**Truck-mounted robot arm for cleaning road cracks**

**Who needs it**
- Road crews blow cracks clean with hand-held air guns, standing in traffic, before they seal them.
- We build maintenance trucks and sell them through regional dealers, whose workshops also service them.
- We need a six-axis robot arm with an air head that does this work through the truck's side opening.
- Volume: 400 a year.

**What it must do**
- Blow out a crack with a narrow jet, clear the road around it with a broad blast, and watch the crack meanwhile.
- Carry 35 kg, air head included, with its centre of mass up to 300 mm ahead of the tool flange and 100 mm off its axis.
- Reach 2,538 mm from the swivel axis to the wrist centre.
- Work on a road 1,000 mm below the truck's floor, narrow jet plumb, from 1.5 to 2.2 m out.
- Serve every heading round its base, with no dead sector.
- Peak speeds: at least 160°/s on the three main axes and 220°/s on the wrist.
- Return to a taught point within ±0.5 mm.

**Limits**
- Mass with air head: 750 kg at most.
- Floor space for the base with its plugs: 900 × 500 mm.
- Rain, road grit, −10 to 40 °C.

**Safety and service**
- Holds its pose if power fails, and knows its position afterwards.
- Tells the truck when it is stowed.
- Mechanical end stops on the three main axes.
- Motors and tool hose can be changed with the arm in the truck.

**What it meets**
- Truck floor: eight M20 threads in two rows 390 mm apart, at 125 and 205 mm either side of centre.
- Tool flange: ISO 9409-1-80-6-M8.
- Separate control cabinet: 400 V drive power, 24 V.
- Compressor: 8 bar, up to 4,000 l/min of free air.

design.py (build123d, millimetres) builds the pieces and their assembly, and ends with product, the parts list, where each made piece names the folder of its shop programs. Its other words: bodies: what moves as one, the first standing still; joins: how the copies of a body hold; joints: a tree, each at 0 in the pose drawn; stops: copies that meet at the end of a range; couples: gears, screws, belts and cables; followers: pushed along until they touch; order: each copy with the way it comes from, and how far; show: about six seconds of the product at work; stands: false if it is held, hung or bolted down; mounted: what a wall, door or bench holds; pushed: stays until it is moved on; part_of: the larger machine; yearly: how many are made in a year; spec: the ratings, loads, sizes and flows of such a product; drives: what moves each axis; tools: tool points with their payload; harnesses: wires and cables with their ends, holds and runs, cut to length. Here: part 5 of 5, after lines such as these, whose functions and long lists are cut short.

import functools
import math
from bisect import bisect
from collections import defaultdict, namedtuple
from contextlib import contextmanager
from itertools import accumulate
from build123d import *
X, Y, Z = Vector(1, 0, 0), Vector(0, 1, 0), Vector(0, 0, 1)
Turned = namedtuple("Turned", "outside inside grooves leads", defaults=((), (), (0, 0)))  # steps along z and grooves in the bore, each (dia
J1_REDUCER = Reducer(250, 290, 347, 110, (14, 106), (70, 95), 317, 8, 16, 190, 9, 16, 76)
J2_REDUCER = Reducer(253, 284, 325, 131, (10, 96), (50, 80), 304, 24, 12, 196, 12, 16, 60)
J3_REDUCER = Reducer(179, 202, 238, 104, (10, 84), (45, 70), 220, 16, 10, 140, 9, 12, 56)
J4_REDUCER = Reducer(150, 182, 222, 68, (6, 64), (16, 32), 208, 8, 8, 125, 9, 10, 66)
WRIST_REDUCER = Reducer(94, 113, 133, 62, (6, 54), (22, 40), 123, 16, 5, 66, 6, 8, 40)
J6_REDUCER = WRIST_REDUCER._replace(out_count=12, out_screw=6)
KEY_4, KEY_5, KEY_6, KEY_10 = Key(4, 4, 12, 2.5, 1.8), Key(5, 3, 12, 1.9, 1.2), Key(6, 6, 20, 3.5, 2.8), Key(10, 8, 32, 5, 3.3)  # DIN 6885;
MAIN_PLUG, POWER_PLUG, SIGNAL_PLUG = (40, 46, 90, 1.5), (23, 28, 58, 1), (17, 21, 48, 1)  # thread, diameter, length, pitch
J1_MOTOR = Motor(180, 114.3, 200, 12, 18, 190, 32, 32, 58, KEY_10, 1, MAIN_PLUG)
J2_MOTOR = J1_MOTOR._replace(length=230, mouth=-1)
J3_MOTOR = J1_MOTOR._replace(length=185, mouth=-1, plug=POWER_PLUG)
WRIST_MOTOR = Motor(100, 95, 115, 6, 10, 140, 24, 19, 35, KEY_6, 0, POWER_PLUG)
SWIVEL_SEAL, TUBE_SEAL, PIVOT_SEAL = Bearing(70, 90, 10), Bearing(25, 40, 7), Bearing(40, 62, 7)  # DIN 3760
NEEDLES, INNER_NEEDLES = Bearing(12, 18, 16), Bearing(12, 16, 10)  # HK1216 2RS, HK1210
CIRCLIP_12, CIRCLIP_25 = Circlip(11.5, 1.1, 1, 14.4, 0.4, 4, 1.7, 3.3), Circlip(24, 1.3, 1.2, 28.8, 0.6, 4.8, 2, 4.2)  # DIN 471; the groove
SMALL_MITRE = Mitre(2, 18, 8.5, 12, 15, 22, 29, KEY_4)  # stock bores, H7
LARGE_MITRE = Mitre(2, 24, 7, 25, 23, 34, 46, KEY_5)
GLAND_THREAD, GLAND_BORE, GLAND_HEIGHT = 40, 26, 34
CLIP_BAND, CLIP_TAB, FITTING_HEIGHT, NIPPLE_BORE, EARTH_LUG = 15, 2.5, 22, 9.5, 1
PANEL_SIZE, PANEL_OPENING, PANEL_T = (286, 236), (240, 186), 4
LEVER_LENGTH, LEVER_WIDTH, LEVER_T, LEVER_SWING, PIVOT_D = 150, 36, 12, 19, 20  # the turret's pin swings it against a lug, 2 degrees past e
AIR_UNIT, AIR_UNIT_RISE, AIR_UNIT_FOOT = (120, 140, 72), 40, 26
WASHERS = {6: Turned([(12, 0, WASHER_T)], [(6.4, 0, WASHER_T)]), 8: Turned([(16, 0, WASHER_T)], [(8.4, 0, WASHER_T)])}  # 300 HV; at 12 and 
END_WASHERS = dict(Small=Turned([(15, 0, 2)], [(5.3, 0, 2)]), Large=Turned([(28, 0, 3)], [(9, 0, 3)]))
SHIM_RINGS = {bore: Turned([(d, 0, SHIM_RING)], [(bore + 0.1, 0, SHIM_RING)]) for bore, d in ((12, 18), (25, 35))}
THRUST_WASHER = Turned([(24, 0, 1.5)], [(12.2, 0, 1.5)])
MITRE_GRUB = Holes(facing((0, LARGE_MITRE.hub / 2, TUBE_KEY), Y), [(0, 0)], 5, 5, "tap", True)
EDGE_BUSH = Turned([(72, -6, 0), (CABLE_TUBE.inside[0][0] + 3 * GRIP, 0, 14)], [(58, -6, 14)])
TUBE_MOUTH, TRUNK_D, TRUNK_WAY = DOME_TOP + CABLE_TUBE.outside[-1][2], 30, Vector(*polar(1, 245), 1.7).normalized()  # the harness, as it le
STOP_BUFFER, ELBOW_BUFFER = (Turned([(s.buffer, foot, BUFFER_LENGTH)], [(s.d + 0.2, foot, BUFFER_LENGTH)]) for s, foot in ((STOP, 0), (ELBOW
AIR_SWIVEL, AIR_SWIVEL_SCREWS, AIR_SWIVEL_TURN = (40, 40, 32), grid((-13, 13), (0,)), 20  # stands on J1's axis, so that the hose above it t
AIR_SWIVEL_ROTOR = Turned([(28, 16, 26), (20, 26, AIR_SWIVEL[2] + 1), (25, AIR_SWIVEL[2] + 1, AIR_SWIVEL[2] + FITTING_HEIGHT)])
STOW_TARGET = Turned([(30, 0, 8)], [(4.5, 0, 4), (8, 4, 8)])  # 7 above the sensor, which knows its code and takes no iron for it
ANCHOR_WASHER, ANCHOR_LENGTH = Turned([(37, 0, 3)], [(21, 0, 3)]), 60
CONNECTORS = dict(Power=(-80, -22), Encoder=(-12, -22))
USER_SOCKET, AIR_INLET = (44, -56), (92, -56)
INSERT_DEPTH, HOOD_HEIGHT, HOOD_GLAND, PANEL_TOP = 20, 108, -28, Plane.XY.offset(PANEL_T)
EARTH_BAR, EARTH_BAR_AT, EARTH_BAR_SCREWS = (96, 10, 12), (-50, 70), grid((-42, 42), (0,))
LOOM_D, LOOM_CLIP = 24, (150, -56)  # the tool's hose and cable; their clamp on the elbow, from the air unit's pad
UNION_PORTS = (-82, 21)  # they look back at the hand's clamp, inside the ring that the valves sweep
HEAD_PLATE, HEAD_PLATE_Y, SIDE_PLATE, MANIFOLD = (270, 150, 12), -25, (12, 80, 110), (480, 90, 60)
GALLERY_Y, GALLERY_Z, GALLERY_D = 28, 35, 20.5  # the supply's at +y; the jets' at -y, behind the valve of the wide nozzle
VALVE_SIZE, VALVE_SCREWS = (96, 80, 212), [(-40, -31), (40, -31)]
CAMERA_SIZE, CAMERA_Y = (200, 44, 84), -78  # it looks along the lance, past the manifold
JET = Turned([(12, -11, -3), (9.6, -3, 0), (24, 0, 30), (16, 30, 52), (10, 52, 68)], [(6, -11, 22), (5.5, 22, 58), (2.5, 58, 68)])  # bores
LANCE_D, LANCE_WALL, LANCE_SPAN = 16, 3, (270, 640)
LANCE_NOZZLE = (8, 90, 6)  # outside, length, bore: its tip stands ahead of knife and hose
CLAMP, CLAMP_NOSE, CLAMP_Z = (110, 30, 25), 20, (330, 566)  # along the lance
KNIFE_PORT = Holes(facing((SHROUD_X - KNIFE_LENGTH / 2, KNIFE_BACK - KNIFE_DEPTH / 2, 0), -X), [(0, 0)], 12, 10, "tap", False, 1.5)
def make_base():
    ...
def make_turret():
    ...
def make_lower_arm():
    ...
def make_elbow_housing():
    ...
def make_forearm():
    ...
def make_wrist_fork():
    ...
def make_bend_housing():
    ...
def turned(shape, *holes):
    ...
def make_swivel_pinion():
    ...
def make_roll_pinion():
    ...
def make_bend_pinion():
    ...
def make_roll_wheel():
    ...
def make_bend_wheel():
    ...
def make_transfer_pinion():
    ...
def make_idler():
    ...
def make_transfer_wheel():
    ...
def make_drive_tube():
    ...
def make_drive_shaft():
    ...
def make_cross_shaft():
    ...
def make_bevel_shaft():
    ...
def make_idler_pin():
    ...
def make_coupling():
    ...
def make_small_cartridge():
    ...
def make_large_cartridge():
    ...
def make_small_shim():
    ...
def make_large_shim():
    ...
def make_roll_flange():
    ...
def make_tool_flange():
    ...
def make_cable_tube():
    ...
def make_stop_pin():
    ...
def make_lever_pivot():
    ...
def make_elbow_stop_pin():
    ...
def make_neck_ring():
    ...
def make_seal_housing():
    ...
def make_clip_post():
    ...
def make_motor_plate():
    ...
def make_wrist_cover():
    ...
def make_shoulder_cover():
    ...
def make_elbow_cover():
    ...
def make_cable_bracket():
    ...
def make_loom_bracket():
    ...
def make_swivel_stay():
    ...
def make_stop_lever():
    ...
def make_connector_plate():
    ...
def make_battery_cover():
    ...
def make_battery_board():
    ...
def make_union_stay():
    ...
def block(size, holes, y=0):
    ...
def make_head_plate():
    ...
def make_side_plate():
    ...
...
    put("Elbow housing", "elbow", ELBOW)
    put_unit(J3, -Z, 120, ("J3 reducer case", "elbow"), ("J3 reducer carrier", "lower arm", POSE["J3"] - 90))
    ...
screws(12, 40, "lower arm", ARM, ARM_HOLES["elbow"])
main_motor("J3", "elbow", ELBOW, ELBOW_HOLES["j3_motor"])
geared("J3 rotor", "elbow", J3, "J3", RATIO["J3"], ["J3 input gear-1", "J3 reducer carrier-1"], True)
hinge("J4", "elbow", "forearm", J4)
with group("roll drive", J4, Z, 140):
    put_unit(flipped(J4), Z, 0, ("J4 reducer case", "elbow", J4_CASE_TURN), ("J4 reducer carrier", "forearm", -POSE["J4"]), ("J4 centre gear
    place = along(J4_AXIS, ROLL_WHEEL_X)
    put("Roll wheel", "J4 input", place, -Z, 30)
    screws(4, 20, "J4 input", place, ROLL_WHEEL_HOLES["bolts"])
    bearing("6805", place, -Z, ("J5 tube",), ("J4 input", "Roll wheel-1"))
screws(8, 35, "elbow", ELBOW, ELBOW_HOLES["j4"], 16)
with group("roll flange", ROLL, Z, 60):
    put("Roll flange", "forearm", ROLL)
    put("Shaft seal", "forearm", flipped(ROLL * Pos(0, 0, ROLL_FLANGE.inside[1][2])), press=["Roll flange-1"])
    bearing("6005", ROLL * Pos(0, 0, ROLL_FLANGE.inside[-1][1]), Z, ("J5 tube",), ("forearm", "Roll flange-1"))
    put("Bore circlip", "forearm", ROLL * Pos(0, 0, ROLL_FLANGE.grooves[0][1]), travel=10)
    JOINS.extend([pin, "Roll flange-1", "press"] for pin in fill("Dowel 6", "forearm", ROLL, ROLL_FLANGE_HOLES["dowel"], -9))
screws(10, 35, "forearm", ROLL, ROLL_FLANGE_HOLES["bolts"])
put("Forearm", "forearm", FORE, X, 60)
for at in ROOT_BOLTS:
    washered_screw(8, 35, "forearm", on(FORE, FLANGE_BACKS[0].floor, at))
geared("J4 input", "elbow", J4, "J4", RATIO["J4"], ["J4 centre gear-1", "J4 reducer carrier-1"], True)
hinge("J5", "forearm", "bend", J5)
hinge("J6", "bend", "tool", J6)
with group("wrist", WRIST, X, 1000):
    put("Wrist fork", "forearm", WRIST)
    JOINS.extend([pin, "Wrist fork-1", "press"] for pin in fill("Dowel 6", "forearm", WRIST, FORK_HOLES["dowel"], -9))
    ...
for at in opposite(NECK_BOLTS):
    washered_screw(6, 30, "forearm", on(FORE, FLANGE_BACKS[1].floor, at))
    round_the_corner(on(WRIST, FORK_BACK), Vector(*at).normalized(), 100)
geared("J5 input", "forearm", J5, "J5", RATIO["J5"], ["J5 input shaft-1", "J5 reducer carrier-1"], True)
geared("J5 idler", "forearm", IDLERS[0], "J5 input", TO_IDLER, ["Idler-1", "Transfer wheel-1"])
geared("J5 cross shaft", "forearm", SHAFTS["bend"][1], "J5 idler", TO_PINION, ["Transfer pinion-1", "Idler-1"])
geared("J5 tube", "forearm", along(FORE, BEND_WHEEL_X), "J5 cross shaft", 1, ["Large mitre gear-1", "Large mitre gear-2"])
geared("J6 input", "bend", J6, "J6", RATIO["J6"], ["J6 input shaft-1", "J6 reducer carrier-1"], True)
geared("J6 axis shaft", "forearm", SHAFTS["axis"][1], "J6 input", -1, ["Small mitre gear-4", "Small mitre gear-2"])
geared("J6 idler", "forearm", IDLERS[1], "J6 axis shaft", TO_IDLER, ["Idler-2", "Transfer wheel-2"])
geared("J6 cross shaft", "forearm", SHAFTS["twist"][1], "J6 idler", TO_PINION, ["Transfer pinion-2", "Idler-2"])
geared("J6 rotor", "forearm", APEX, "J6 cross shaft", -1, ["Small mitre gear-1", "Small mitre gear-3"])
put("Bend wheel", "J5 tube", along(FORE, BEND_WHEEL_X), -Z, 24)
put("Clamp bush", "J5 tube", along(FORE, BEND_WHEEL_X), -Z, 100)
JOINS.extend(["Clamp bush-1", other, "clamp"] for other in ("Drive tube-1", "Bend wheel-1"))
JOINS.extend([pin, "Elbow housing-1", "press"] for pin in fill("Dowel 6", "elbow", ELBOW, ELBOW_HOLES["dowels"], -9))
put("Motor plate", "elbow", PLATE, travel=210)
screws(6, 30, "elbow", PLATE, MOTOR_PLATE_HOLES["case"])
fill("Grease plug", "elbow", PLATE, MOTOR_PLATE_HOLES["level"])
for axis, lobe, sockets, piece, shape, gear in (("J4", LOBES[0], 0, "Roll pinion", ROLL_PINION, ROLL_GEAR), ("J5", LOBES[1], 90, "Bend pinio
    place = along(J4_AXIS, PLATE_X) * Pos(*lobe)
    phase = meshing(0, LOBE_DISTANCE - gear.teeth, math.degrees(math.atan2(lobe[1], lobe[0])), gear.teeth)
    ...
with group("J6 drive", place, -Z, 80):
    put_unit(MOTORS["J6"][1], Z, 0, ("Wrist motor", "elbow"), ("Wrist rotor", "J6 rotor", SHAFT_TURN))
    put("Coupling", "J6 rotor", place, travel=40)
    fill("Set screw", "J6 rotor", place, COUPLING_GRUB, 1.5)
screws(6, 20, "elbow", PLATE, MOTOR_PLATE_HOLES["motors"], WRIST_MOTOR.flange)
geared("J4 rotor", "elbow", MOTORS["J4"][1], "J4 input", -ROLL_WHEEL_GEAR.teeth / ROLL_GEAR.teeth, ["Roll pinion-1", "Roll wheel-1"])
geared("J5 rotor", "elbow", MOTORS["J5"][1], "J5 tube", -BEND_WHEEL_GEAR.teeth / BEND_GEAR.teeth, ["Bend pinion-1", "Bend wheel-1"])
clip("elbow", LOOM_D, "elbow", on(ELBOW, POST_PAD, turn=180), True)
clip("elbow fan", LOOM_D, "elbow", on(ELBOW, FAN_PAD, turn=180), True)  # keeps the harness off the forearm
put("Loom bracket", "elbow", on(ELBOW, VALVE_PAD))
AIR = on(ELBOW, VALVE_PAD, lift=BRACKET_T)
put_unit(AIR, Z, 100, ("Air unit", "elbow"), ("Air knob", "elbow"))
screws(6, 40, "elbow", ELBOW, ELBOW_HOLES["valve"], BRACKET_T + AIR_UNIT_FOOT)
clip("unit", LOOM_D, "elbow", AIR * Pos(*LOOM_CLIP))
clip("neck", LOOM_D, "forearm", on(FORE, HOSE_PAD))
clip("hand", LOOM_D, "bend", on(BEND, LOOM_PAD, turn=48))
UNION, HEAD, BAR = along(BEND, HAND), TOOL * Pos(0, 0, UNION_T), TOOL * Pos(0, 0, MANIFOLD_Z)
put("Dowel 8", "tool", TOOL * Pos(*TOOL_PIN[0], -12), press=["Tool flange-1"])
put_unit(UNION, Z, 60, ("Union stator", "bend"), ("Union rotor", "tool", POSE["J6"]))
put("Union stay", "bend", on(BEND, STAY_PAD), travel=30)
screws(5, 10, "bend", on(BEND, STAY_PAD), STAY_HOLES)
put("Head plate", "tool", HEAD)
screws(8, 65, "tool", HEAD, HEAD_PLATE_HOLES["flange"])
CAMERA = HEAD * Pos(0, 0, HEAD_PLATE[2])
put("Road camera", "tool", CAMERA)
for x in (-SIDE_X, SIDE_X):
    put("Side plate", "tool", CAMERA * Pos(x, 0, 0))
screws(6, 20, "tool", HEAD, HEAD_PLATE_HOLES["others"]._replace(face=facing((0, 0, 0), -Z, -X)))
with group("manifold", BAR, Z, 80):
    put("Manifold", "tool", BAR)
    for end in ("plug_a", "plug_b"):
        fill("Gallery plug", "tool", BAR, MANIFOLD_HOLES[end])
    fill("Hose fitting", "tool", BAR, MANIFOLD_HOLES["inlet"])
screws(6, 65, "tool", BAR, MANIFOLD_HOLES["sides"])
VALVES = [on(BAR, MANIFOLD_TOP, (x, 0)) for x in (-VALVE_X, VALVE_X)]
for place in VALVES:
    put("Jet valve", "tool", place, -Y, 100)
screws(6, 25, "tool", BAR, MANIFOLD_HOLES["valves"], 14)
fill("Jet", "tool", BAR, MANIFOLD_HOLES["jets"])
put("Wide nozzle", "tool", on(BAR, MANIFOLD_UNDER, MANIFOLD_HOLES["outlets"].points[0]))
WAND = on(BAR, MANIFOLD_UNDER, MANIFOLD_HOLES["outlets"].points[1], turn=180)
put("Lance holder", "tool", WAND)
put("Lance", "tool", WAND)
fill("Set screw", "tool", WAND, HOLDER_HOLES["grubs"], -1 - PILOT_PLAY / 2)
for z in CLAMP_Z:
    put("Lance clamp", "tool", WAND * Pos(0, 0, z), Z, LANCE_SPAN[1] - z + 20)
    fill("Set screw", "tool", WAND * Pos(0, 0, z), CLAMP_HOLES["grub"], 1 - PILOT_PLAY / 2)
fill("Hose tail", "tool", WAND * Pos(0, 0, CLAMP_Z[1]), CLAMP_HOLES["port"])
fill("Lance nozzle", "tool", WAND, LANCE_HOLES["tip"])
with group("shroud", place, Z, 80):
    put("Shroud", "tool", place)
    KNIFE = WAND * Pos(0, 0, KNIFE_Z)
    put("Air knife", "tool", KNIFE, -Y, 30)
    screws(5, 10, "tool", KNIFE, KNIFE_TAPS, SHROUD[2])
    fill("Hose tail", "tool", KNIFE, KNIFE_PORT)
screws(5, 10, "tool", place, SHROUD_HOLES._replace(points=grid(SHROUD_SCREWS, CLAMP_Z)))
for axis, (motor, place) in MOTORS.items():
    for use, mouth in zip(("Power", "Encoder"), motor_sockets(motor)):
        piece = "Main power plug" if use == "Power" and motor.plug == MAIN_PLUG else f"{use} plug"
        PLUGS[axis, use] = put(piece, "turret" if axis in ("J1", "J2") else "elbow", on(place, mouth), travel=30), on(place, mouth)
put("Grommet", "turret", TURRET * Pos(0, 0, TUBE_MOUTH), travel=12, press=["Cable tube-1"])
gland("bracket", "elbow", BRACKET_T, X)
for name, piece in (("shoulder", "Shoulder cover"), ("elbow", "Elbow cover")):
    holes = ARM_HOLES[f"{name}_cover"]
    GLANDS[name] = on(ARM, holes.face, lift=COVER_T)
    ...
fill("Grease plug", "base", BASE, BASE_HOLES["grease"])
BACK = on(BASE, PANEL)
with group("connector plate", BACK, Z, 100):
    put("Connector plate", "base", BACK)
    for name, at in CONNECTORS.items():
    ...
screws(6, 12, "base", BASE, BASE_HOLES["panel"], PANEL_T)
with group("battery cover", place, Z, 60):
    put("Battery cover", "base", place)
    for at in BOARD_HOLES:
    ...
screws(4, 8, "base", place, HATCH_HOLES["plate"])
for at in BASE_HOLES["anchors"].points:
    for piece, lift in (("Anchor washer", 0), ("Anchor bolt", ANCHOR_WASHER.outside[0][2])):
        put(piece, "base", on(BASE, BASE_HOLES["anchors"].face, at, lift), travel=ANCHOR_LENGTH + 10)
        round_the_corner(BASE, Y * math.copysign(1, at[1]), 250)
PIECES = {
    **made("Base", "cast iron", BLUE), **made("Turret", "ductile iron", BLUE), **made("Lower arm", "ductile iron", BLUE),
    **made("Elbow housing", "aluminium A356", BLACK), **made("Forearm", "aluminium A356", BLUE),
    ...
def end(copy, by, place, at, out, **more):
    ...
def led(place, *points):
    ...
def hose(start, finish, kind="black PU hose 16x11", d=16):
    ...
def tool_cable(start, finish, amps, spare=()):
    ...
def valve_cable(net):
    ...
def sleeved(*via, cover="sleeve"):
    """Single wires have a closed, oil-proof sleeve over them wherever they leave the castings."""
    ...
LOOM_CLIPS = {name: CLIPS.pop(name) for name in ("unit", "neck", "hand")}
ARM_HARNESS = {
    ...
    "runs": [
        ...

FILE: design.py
        sleeved("elbow", 250, *led(ELBOW, (10, 205, 240), (-40, 210, 300)), "J4 power"), sleeved("elbow", 305, *led(ELBOW, (-20, 210, 225), (-90, 212, 295)), "J4 encoder"),
        sleeved("elbow", 520, *led(ELBOW, (10, 160, 260), (-5, 120, 390), (-30, 20, 460), (-43, -45, 460)), "J5 power"),
        sleeved("elbow", 545, *led(ELBOW, (-12, 168, 250), (-30, 128, 390), (-85, 30, 465), (-95, -42, 462)), "J5 encoder"),
        sleeved("elbow", 185, "J6 power"), sleeved("elbow", 245, "J6 encoder"),
        ["elbow", 290, *led(ELBOW, (20, 195, 182), (-40, 200, 250), (-10, 199, 315)), "unit air"], sleeved("elbow", 330, "unit signal"),
    ]}
INLET_HOSE = {"name": "Inlet hose", "after": "Encoder plug-6", "cables": [hose("inlet", "swivel")], "runs": [["inlet", 435, *led(BASE, (-290, -70, 75), (-190, -45, 80), (-100, -40, 50)), "swivel"]],
              "ends": {"inlet": end("Connector plate-1", "fitting", BACK, (*AIR_INLET, PANEL_T - 14), -Z, drawn="Air inlet-1"), "swivel": end("Air swivel-1", "fitting", SWIVEL, (-AIR_SWIVEL[0] / 2, 0, 20), -X)}}
UNIT_PORTS = Vector(AIR_UNIT[0] / 2, LOOM_CLIP[1]) + clip_eye(LOOM_D)
TOOL_HARNESS = {
    "name": "Tool supply", "holds": LOOM_CLIPS,
    "ends": {"unit air": end("Air unit-1", "fitting", AIR, UNIT_PORTS + Y * 4, X), "unit signal": end("Air unit-1", "lead", AIR, UNIT_PORTS - Y * 12, X),
             "union air": end("Union stator-1", "fitting", UNION, (UNION_PORTS[0], UNION_PORTS[1] - 4, 4), -Z),
             "union signal": end("Union stator-1", "lead", UNION, (UNION_PORTS[0], UNION_PORTS[1] + 12, 4), -Z)},
    "cables": [hose("unit air", "union air"), tool_cable("unit signal", "union signal", 1.3)],
    "runs": [["unit air", 91, "unit"], ["unit signal", 94, "unit"], ["hand", 69, "union air"], ["hand", 70, "union signal"],
             sleeved("unit", 1120, *led(FORE, (390, 60, 190), (450, -190, 160), (640, -280, 160), (820, -110, 85)), "neck", 640, *led(WRIST, (-170, -55, 80), (-80, -160, 75), (-5, -240, 0), (12, -200, -70)), "hand", cover="spiral")]}
HEAD_HARNESSES = [
    {"name": "Manifold hose", "ends": {"union": end("Union rotor-1", "fitting", HEAD, (0, 18, 0), Z), "manifold": end("Manifold-1", "fitting", BAR, (0, GALLERY_Y, -FITTING_HEIGHT), -Z, drawn="Hose fitting-1")},
     "cables": [hose("union", "manifold")], "runs": [["union", 101, "manifold"]]},
    {"name": "Knife hose", "ends": {"lance": end("Hose tail-1", "fitting", WAND, (-CLAMP_NOSE - FITTING_HEIGHT, 0, CLAMP_Z[1]), -X), "knife": end("Hose tail-2", "fitting", on(KNIFE, KNIFE_PORT.face), (0, 0, FITTING_HEIGHT), Z)},
     "cables": [hose("lance", "knife", "black rubber hose 18x10", 18)], "runs": [["lance", 600, *led(WAND, (-180, -4, 566), (-260, -16, 635), (-180, -30, 702)), "knife"]]},
    {"name": "Camera lead", "ends": {"union": end("Union rotor-1", "lead", HEAD, (0, -16, 0), Z), "camera": end("Road camera-1", "M12 8", CAMERA, (70, CAMERA_Y + CAMERA_SIZE[1] / 2, 60), Y)},
     "cables": [tool_cable("union", "camera", 0.3, ("LANCE", "JETS"))], "runs": [["union", 325, *led(CAMERA, (15, 0, 60), (30, 70, 85), (85, 70, 65)), "camera"]]},
    *({"name": f"Valve lead {k}", "ends": {"union": end("Union rotor-1", "lead", HEAD, (18 * side, 0, 0), Z), "valve": end(f"Jet valve-{k}", "M12 4", place, (0, VALVE_SIZE[1] / 2, 90), Y, keyed=f"label {net}")},
       "cables": [valve_cable(net)], "runs": [["union", 320, *led(CAMERA, (40 * side, 30, 30), (110 * side, 120, 22), (175 * side, 135, 20)), "valve"]]}
      for k, side, net, place in zip((1, 2), (1, -1), ("LANCE", "JETS"), VALVES))]
CABINET_CABLES = [{"name": f"{name} cable", "ends": {"hood": end(f"{name} hood-1", "lead", BACK, (u, v + HOOD_GLAND, PANEL_T + HOOD_HEIGHT), Z),
                                                     "cabinet": {"by": "open", "at": point(BASE, -800, -u - 60, d / 2 + 1), "out": way(BASE, X)}},
                   "cables": [{"kind": f"black screened {name.lower()} cable", "d": d, "from": "hood", "to": "cabinet"}], "runs": [["hood", 306, "cabinet"]]}
                  for (name, (u, v)), d in zip(CONNECTORS.items(), (26, 18))]


def copies(name, piece):
    return [place * piece for place in PLACES[name]]


if __name__ == "__main__":
    assembly = Compound(children=[
        *copies("Base", make_base()),  # Base
        *copies("Turret", make_turret()),  # Turret
        *copies("Lower arm", make_lower_arm()),  # Lower arm
        *copies("Elbow housing", make_elbow_housing()),  # Elbow housing
        *copies("Forearm", make_forearm()),  # Forearm
        *copies("Wrist fork", make_wrist_fork()),  # Wrist fork
        *copies("Bend housing", make_bend_housing()),  # Bend housing
        *copies("Wrist cover", make_wrist_cover()),  # Wrist cover
        *copies("Motor plate", make_motor_plate()),  # Motor plate
        *copies("Roll flange", make_roll_flange()),  # Roll flange
        *copies("Tool flange", make_tool_flange()),  # Tool flange
        *copies("Swivel pinion", make_swivel_pinion()),  # Swivel pinion
        *copies("Roll pinion", make_roll_pinion()),  # Roll pinion
        *copies("Bend pinion", make_bend_pinion()),  # Bend pinion
        *copies("Roll wheel", make_roll_wheel()),  # Roll wheel
        *copies("Bend wheel", make_bend_wheel()),  # Bend wheel
        *copies("Transfer pinion", make_transfer_pinion()),  # Transfer pinion
        *copies("Idler", make_idler()),  # Idler
        *copies("Transfer wheel", make_transfer_wheel()),  # Transfer wheel
        *copies("Cross shaft", make_cross_shaft()),  # Cross shaft
        *copies("Bevel shaft", make_bevel_shaft()),  # Bevel shaft
        *copies("Idler pin", make_idler_pin()),  # Idler pin
        *copies("Drive tube", make_drive_tube()),  # Drive tube
        *copies("Drive shaft", make_drive_shaft()),  # Drive shaft
        *copies("Coupling", make_coupling()),  # Coupling
        *copies("Small cartridge", make_small_cartridge()),  # Small cartridge
        *copies("Large cartridge", make_large_cartridge()),  # Large cartridge
        *copies("Cable tube", make_cable_tube()),  # Cable tube
        *copies("Stop pin", make_stop_pin()),  # Stop pin
        *copies("Stop lever", make_stop_lever()),  # Stop lever
        *copies("Lever pivot", make_lever_pivot()),  # Lever pivot
        *copies("Clip post", make_clip_post()),  # Clip post
        *copies("Shoulder cover", make_shoulder_cover()),  # Shoulder cover
        *copies("Elbow cover", make_elbow_cover()),  # Elbow cover
        *copies("Battery cover", make_battery_cover()),  # Battery cover
        *copies("Loom bracket", make_loom_bracket()),  # Loom bracket
        *copies("Neck ring", make_neck_ring()),  # Neck ring
        *copies("Seal housing", make_seal_housing()),  # Seal housing
        *copies("Small shim", make_small_shim()),  # Small shim
        *copies("Large shim", make_large_shim()),  # Large shim
        *copies("Swivel stay", make_swivel_stay()),  # Swivel stay
        *copies("Elbow stop pin", make_elbow_stop_pin()),  # Elbow stop pin
        *copies("Connector plate", make_connector_plate()),  # Connector plate
        *copies("Cable bracket", make_cable_bracket()),  # Cable bracket
        *copies("Union stay", make_union_stay()),  # Union stay
        *copies("Battery board", make_battery_board()),  # Battery board
        *copies("Head plate", make_head_plate()),  # Head plate
        *copies("Side plate", make_side_plate()),  # Side plate
        *copies("Lance clamp", make_lance_clamp()),  # Lance clamp
        *copies("Manifold", make_manifold()),  # Manifold
        *copies("Jet", make_jet()),  # Jet
        *copies("Wide nozzle", make_wide_nozzle()),  # Wide nozzle
        *copies("Lance holder", make_lance_holder()),  # Lance holder
        *copies("Lance", make_lance()),  # Lance
        *copies("Shroud", make_shroud()),  # Shroud
        *copies("J1 reducer case", reducer_case(J1_REDUCER)),  # J1 reducer case
        *copies("J1 reducer carrier", make_j1_carrier()),  # J1 reducer carrier
        *copies("J1 centre gear", make_centre_gear()),  # J1 centre gear
        *copies("J2 reducer case", reducer_case(J2_REDUCER)),  # J2 reducer case
        *copies("J2 reducer carrier", reducer_carrier(J2_REDUCER, carrier_taps(J2_REDUCER))),  # J2 reducer carrier
        *copies("J2 input gear", input_gear(INPUTS["J2"])),  # J2 input gear
        *copies("J3 reducer case", reducer_case(J3_REDUCER)),  # J3 reducer case
        *copies("J3 reducer carrier", reducer_carrier(J3_REDUCER, carrier_taps(J3_REDUCER))),  # J3 reducer carrier
        *copies("J3 input gear", input_gear(INPUTS["J3"])),  # J3 input gear
        *copies("J4 reducer case", reducer_case(J4_REDUCER)),  # J4 reducer case
        *copies("J4 reducer carrier", make_j4_carrier()),  # J4 reducer carrier
        *copies("J4 centre gear", make_j4_centre_gear()),  # J4 centre gear
        *copies("J5 reducer case", reducer_case(WRIST_REDUCER)),  # J5 reducer case
        *copies("J5 reducer carrier", make_j5_carrier()),  # J5 reducer carrier
        *copies("J5 input shaft", make_j5_input()),  # J5 input shaft
        *copies("J6 reducer case", reducer_case(J6_REDUCER)),  # J6 reducer case
        *copies("J6 reducer carrier", make_j6_carrier()),  # J6 reducer carrier
        *copies("J6 input shaft", make_j6_input()),  # J6 input shaft
        *copies("J1 motor", motor_case(J1_MOTOR)),  # J1 motor
        *copies("J1 rotor", motor_rotor(J1_MOTOR)),  # J1 rotor
        *copies("J2 motor", motor_case(J2_MOTOR)),  # J2 motor
        *copies("J2 rotor", motor_rotor(J2_MOTOR)),  # J2 rotor
        *copies("J3 motor", motor_case(J3_MOTOR)),  # J3 motor
        *copies("J3 rotor", motor_rotor(J3_MOTOR)),  # J3 rotor
        *copies("Wrist motor", motor_case(WRIST_MOTOR)),  # Wrist motor
        *copies("Wrist rotor", motor_rotor(WRIST_MOTOR)),  # Wrist rotor
        *copies("Small mitre gear", mitre_gear(SMALL_MITRE)),  # Small mitre gear
        *copies("Large mitre gear", mitre_gear(LARGE_MITRE, MITRE_GRUB)),  # Large mitre gear
        *copies("Bearing 6001 inner", bearing_ring("6001", outer=False)),  # Bearing 6001 inner
        *copies("Bearing 6001 outer", bearing_ring("6001", outer=True)),  # Bearing 6001 outer
        *copies("Bearing 6005 inner", bearing_ring("6005", outer=False)),  # Bearing 6005 inner
        *copies("Bearing 6005 outer", bearing_ring("6005", outer=True)),  # Bearing 6005 outer
        *copies("Bearing 6203 inner", bearing_ring("6203", outer=False)),  # Bearing 6203 inner
        *copies("Bearing 6203 outer", bearing_ring("6203", outer=True)),  # Bearing 6203 outer
        *copies("Bearing 6805 inner", bearing_ring("6805", outer=False)),  # Bearing 6805 inner
        *copies("Bearing 6805 outer", bearing_ring("6805", outer=True)),  # Bearing 6805 outer
        *copies("Bearing 6305 inner", bearing_ring("6305", outer=False)),  # Bearing 6305 inner
        *copies("Bearing 6305 outer", bearing_ring("6305", outer=True)),  # Bearing 6305 outer
        *copies("Bearing 6818 inner", bearing_ring("6818", outer=False)),  # Bearing 6818 inner
        *copies("Bearing 6818 outer", bearing_ring("6818", outer=True)),  # Bearing 6818 outer
        *copies("Bearing 6908 inner", bearing_ring("6908", outer=False)),  # Bearing 6908 inner
        *copies("Bearing 6908 outer", bearing_ring("6908", outer=True)),  # Bearing 6908 outer
        *copies("Set screw", headless_screw(5, 8, 2.5, 3)),  # Set screw
        *copies("Dowel 6", turned(Turned([(6, 0, 16)]))),  # Dowel 6
        *copies("Dowel 8", turned(Turned([(8, 0, 20)]))),  # Dowel 8
        *copies("Key 4", parallel_key(KEY_4)),  # Key 4
        *copies("Key 5", parallel_key(KEY_5)),  # Key 5
        *copies("Circlip", circlip(CIRCLIP_12)),  # Circlip
        *copies("Tube circlip", circlip(CIRCLIP_25)),  # Tube circlip
        *copies("Shim ring 12", plain_ring(SHIM_RINGS[12])),  # Shim ring 12
        *copies("Shim ring 25", plain_ring(SHIM_RINGS[25])),  # Shim ring 25
        *copies("Small end washer", plain_ring(END_WASHERS["Small"])),  # Small end washer
        *copies("Large end washer", plain_ring(END_WASHERS["Large"])),  # Large end washer
        *copies("Washer M6", plain_ring(WASHERS[6])),  # Washer M6
        *copies("Washer M8", plain_ring(WASHERS[8])),  # Washer M8
        *copies("Bore circlip", make_bore_circlip()),  # Bore circlip
        *copies("Clamp bush", make_clamp_bush()),  # Clamp bush
        *copies("Anchor bolt", make_anchor_bolt()),  # Anchor bolt
        *copies("Anchor washer", turned(ANCHOR_WASHER)),  # Anchor washer
        *copies("Thrust washer", turned(THRUST_WASHER)),  # Thrust washer
        *copies("Shaft seal", lip_seal(TUBE_SEAL)),  # Shaft seal
        *copies("Swivel seal", lip_seal(SWIVEL_SEAL)),  # Swivel seal
        *copies("Pivot seal", lip_seal(PIVOT_SEAL, dust_lip=True)),  # Pivot seal
        *copies("Needle bearing", needle_cup(NEEDLES)),  # Needle bearing
        *copies("Inner needle bearing", needle_cup(INNER_NEEDLES)),  # Inner needle bearing
        *copies("Grease plug", headless_screw(10, 8, 5, 4)),  # Grease plug
        *copies("Gallery plug", screw_plug(22, 12, 27, 4, 10)),  # Gallery plug
        *copies("Stop buffer", turned(STOP_BUFFER)),  # Stop buffer
        *copies("Elbow buffer", turned(ELBOW_BUFFER)),  # Elbow buffer

        *copies("Edge bush", turned(EDGE_BUSH)),  # Edge bush
        *copies("Grommet", make_grommet()),  # Grommet
        *copies("Earth bar", block(EARTH_BAR, [EARTH_BAR_TAPS])),  # Earth bar
        *copies("Standoff", make_standoff()),  # Standoff
        *copies("Power plug", round_plug(POWER_PLUG)),  # Power plug
        *copies("Main power plug", round_plug(MAIN_PLUG)),  # Main power plug
        *copies("Encoder plug", round_plug(SIGNAL_PLUG)),  # Encoder plug
        *copies("Cable gland", panel_part(GLAND_THREAD, 11, 46, 44, GLAND_HEIGHT, GLAND_BORE)),  # Cable gland
        *copies("Gland nut", lock_nut(GLAND_THREAD, 46)),  # Gland nut
        *copies("Cable clip 24", p_clip(LOOM_D)),  # Cable clip 24
        *copies("Cable clip 30", p_clip(TRUNK_D)),  # Cable clip 30
        *copies("Cable clip 50", p_clip(50)),  # Cable clip 50
        *copies("Power housing", make_connector_housing()),  # Power housing
        *copies("Power hood", make_connector_hood()),  # Power hood
        *copies("Encoder housing", make_connector_housing()),  # Encoder housing
        *copies("Encoder hood", make_connector_hood()),  # Encoder hood
        *copies("User socket", panel_part(20, 14, 27, 23, 26, 0)),  # User socket
        *copies("Air inlet", panel_part(20, 14, 27, 25, 26, NIPPLE_BORE)),  # Air inlet
        *copies("Panel nut", lock_nut(20, 24)),  # Panel nut
        *copies("Hose fitting", panel_part(20, 12, 27, 25, FITTING_HEIGHT, NIPPLE_BORE)),  # Hose fitting
        *copies("Hose tail", panel_part(12, 9, 22, 21, FITTING_HEIGHT, 7)),  # Hose tail
        *copies("Lance nozzle", panel_part(12, 12, 14, *LANCE_NOZZLE)),  # Lance nozzle
        *copies("Stow sensor", make_stow_sensor()),  # Stow sensor
        *copies("Stow target", turned(STOW_TARGET)),  # Stow target
        *copies("Air unit", make_air_unit()),  # Air unit
        *copies("Air knob", make_air_knob()),  # Air knob
        *copies("Air swivel", make_air_swivel()),  # Air swivel
        *copies("Air swivel rotor", turned(AIR_SWIVEL_ROTOR)),  # Air swivel rotor
        *copies("Union stator", make_union_stator()),  # Union stator
        *copies("Union rotor", make_union_rotor()),  # Union rotor
        *copies("Jet valve", make_jet_valve()),  # Jet valve
        *copies("Road camera", make_road_camera()),  # Road camera
        *copies("Air knife", make_air_knife()),  # Air knife
        *copies("Screw M3x8", cap_screw(3, 8)),  # Screw M3x8
        *copies("Screw M4x8", cap_screw(4, 8)),  # Screw M4x8
        *copies("Screw M4x12", cap_screw(4, 12)),  # Screw M4x12
        *copies("Screw M4x20", cap_screw(4, 20)),  # Screw M4x20
        *copies("Screw M5x10", cap_screw(5, 10)),  # Screw M5x10
        *copies("Screw M5x30", cap_screw(5, 30)),  # Screw M5x30
        *copies("Screw M6x10", cap_screw(6, 10)),  # Screw M6x10
        *copies("Screw M6x12", cap_screw(6, 12)),  # Screw M6x12
        *copies("Screw M6x16", cap_screw(6, 16)),  # Screw M6x16
        *copies("Screw M6x20", cap_screw(6, 20)),  # Screw M6x20
        *copies("Screw M6x25", cap_screw(6, 25)),  # Screw M6x25
        *copies("Screw M6x30", cap_screw(6, 30)),  # Screw M6x30
        *copies("Screw M6x40", cap_screw(6, 40)),  # Screw M6x40
        *copies("Screw M6x65", cap_screw(6, 65)),  # Screw M6x65
        *copies("Screw M6x75", cap_screw(6, 75)),  # Screw M6x75
        *copies("Screw M8x20", cap_screw(8, 20)),  # Screw M8x20
        *copies("Screw M8x30", cap_screw(8, 30)),  # Screw M8x30
        *copies("Screw M8x35", cap_screw(8, 35)),  # Screw M8x35
        *copies("Screw M8x65", cap_screw(8, 65)),  # Screw M8x65
        *copies("Screw M8x80", cap_screw(8, 80)),  # Screw M8x80
        *copies("Screw M10x35", cap_screw(10, 35)),  # Screw M10x35
        *copies("Screw M10x45", cap_screw(10, 45)),  # Screw M10x45
        *copies("Screw M12x35", cap_screw(12, 35)),  # Screw M12x35
        *copies("Screw M12x40", cap_screw(12, 40)),  # Screw M12x40
        *copies("Screw M12x50", cap_screw(12, 50)),  # Screw M12x50
        *copies("Screw M16x45", cap_screw(16, 45)),  # Screw M16x45
        *copies("Screw M16x50", cap_screw(16, 50)),  # Screw M16x50
    ])

product = {
    "name": "Truck-mounted six-axis robot arm",
    "yearly": 400,
    "pieces": PIECES,
    "bodies": dict(BODIES),
    "joins": JOINS,
    "joints": JOINTS,
    "couples": COUPLES,
    "followers": [{"joint": "stop lever", "between": ["Stop lever-1", "Stop buffer-1"], "pushed": True}],
    "stops": [{"joint": "stop lever", "at": side * LEVER_SWING, "between": ["Stop lever-1", "Base-1"]} for side in (-1, 1)],
    "drives": [  # the lesser of the reducer's rating and of motor x ratio x 0.8 (0.73 through the four meshes of J6)
        {"joint": "J1", "by": ["J1 motor-1", "J1 rotor-1"], "rated": 1960, "peak": 4900, "speed": 180, "brake": True},
        {"joint": "J2", "by": ["J2 motor-1", "J2 rotor-1"], "rated": 4030, "peak": 10000, "speed": 178, "brake": True},  # for moments; the controller keeps the cycle's mean under the reducer's 11 rpm
        {"joint": "J3", "by": ["J3 motor-1", "J3 rotor-1"], "rated": 1600, "peak": 4000, "speed": 178, "brake": True},
        {"joint": "J4", "by": ["Wrist motor-1", "Wrist rotor-1"], "rated": 320, "peak": 810, "speed": 250, "brake": True},
        {"joint": "J5", "by": ["Wrist motor-2", "Wrist rotor-2"], "rated": 245, "peak": 612, "speed": 250, "brake": True, "with": "J4"},
        {"joint": "J6", "by": ["Wrist motor-3", "Wrist rotor-3"], "rated": 220, "peak": 612, "speed": 360, "brake": True, "with": "J4"},
    ],
    "tools": [{"on": "Tool flange-1", "at": point(TOOL, 0, 0, 0), "payload_kg": 35}],  # the air head's 20 kg are part of it
    "harnesses": [ARM_HARNESS, INLET_HOSE, TOOL_HARNESS, *HEAD_HARNESSES, *CABINET_CABLES],
    "order": STEPS[0],
    "show": [
        {"move": {"J1": 110, "J2": 30, "J3": 30, "J5": 0}, "seconds": 1.4},
        {"move": {"J1": 150, "J2": 75, "J3": 50, "J5": -25, "J6": -49}, "seconds": 1.2},
        {"move": {"J1": 185, "J2": 62, "J3": 30, "J4": 15, "J5": -32, "J6": 20}, "seconds": 1.2},
        {"move": {"J1": 120, "J2": 75, "J3": 50, "J4": -15, "J5": -25, "J6": -90}, "seconds": 1.2},
        {"move": {"J1": 0, "J2": 0, "J3": 0, "J4": 0, "J5": 0, "J6": 0}, "seconds": 1.6},
    ],
    "stands": False,
    "mounted": ["Base-1"],
    "part_of": "road maintenance truck",
    "spec": {"grams": 590000,
             "volts": 400, "mates": [["Tool flange-1", "PCD 80"]],
             "loads": [{"on": "Tool flange-1", "newtons": 345}, {"in": "Manifold-1", "bar": 8}],
             "flows": [{"of": "air", "bar": 6.5, "in": point(BAR, 0, GALLERY_Y, -10), "out": out, "bore": bore}
                       for out, bore in ((point(BAR, 0, -GALLERY_Y, MANIFOLD[2] + JET.inside[-1][2] - 2), JET.inside[-1][0]), (point(WAND, 0, 0, LANCE_SPAN[1] + LANCE_NOZZLE[1] - 2), LANCE_NOZZLE[2]))]},
}
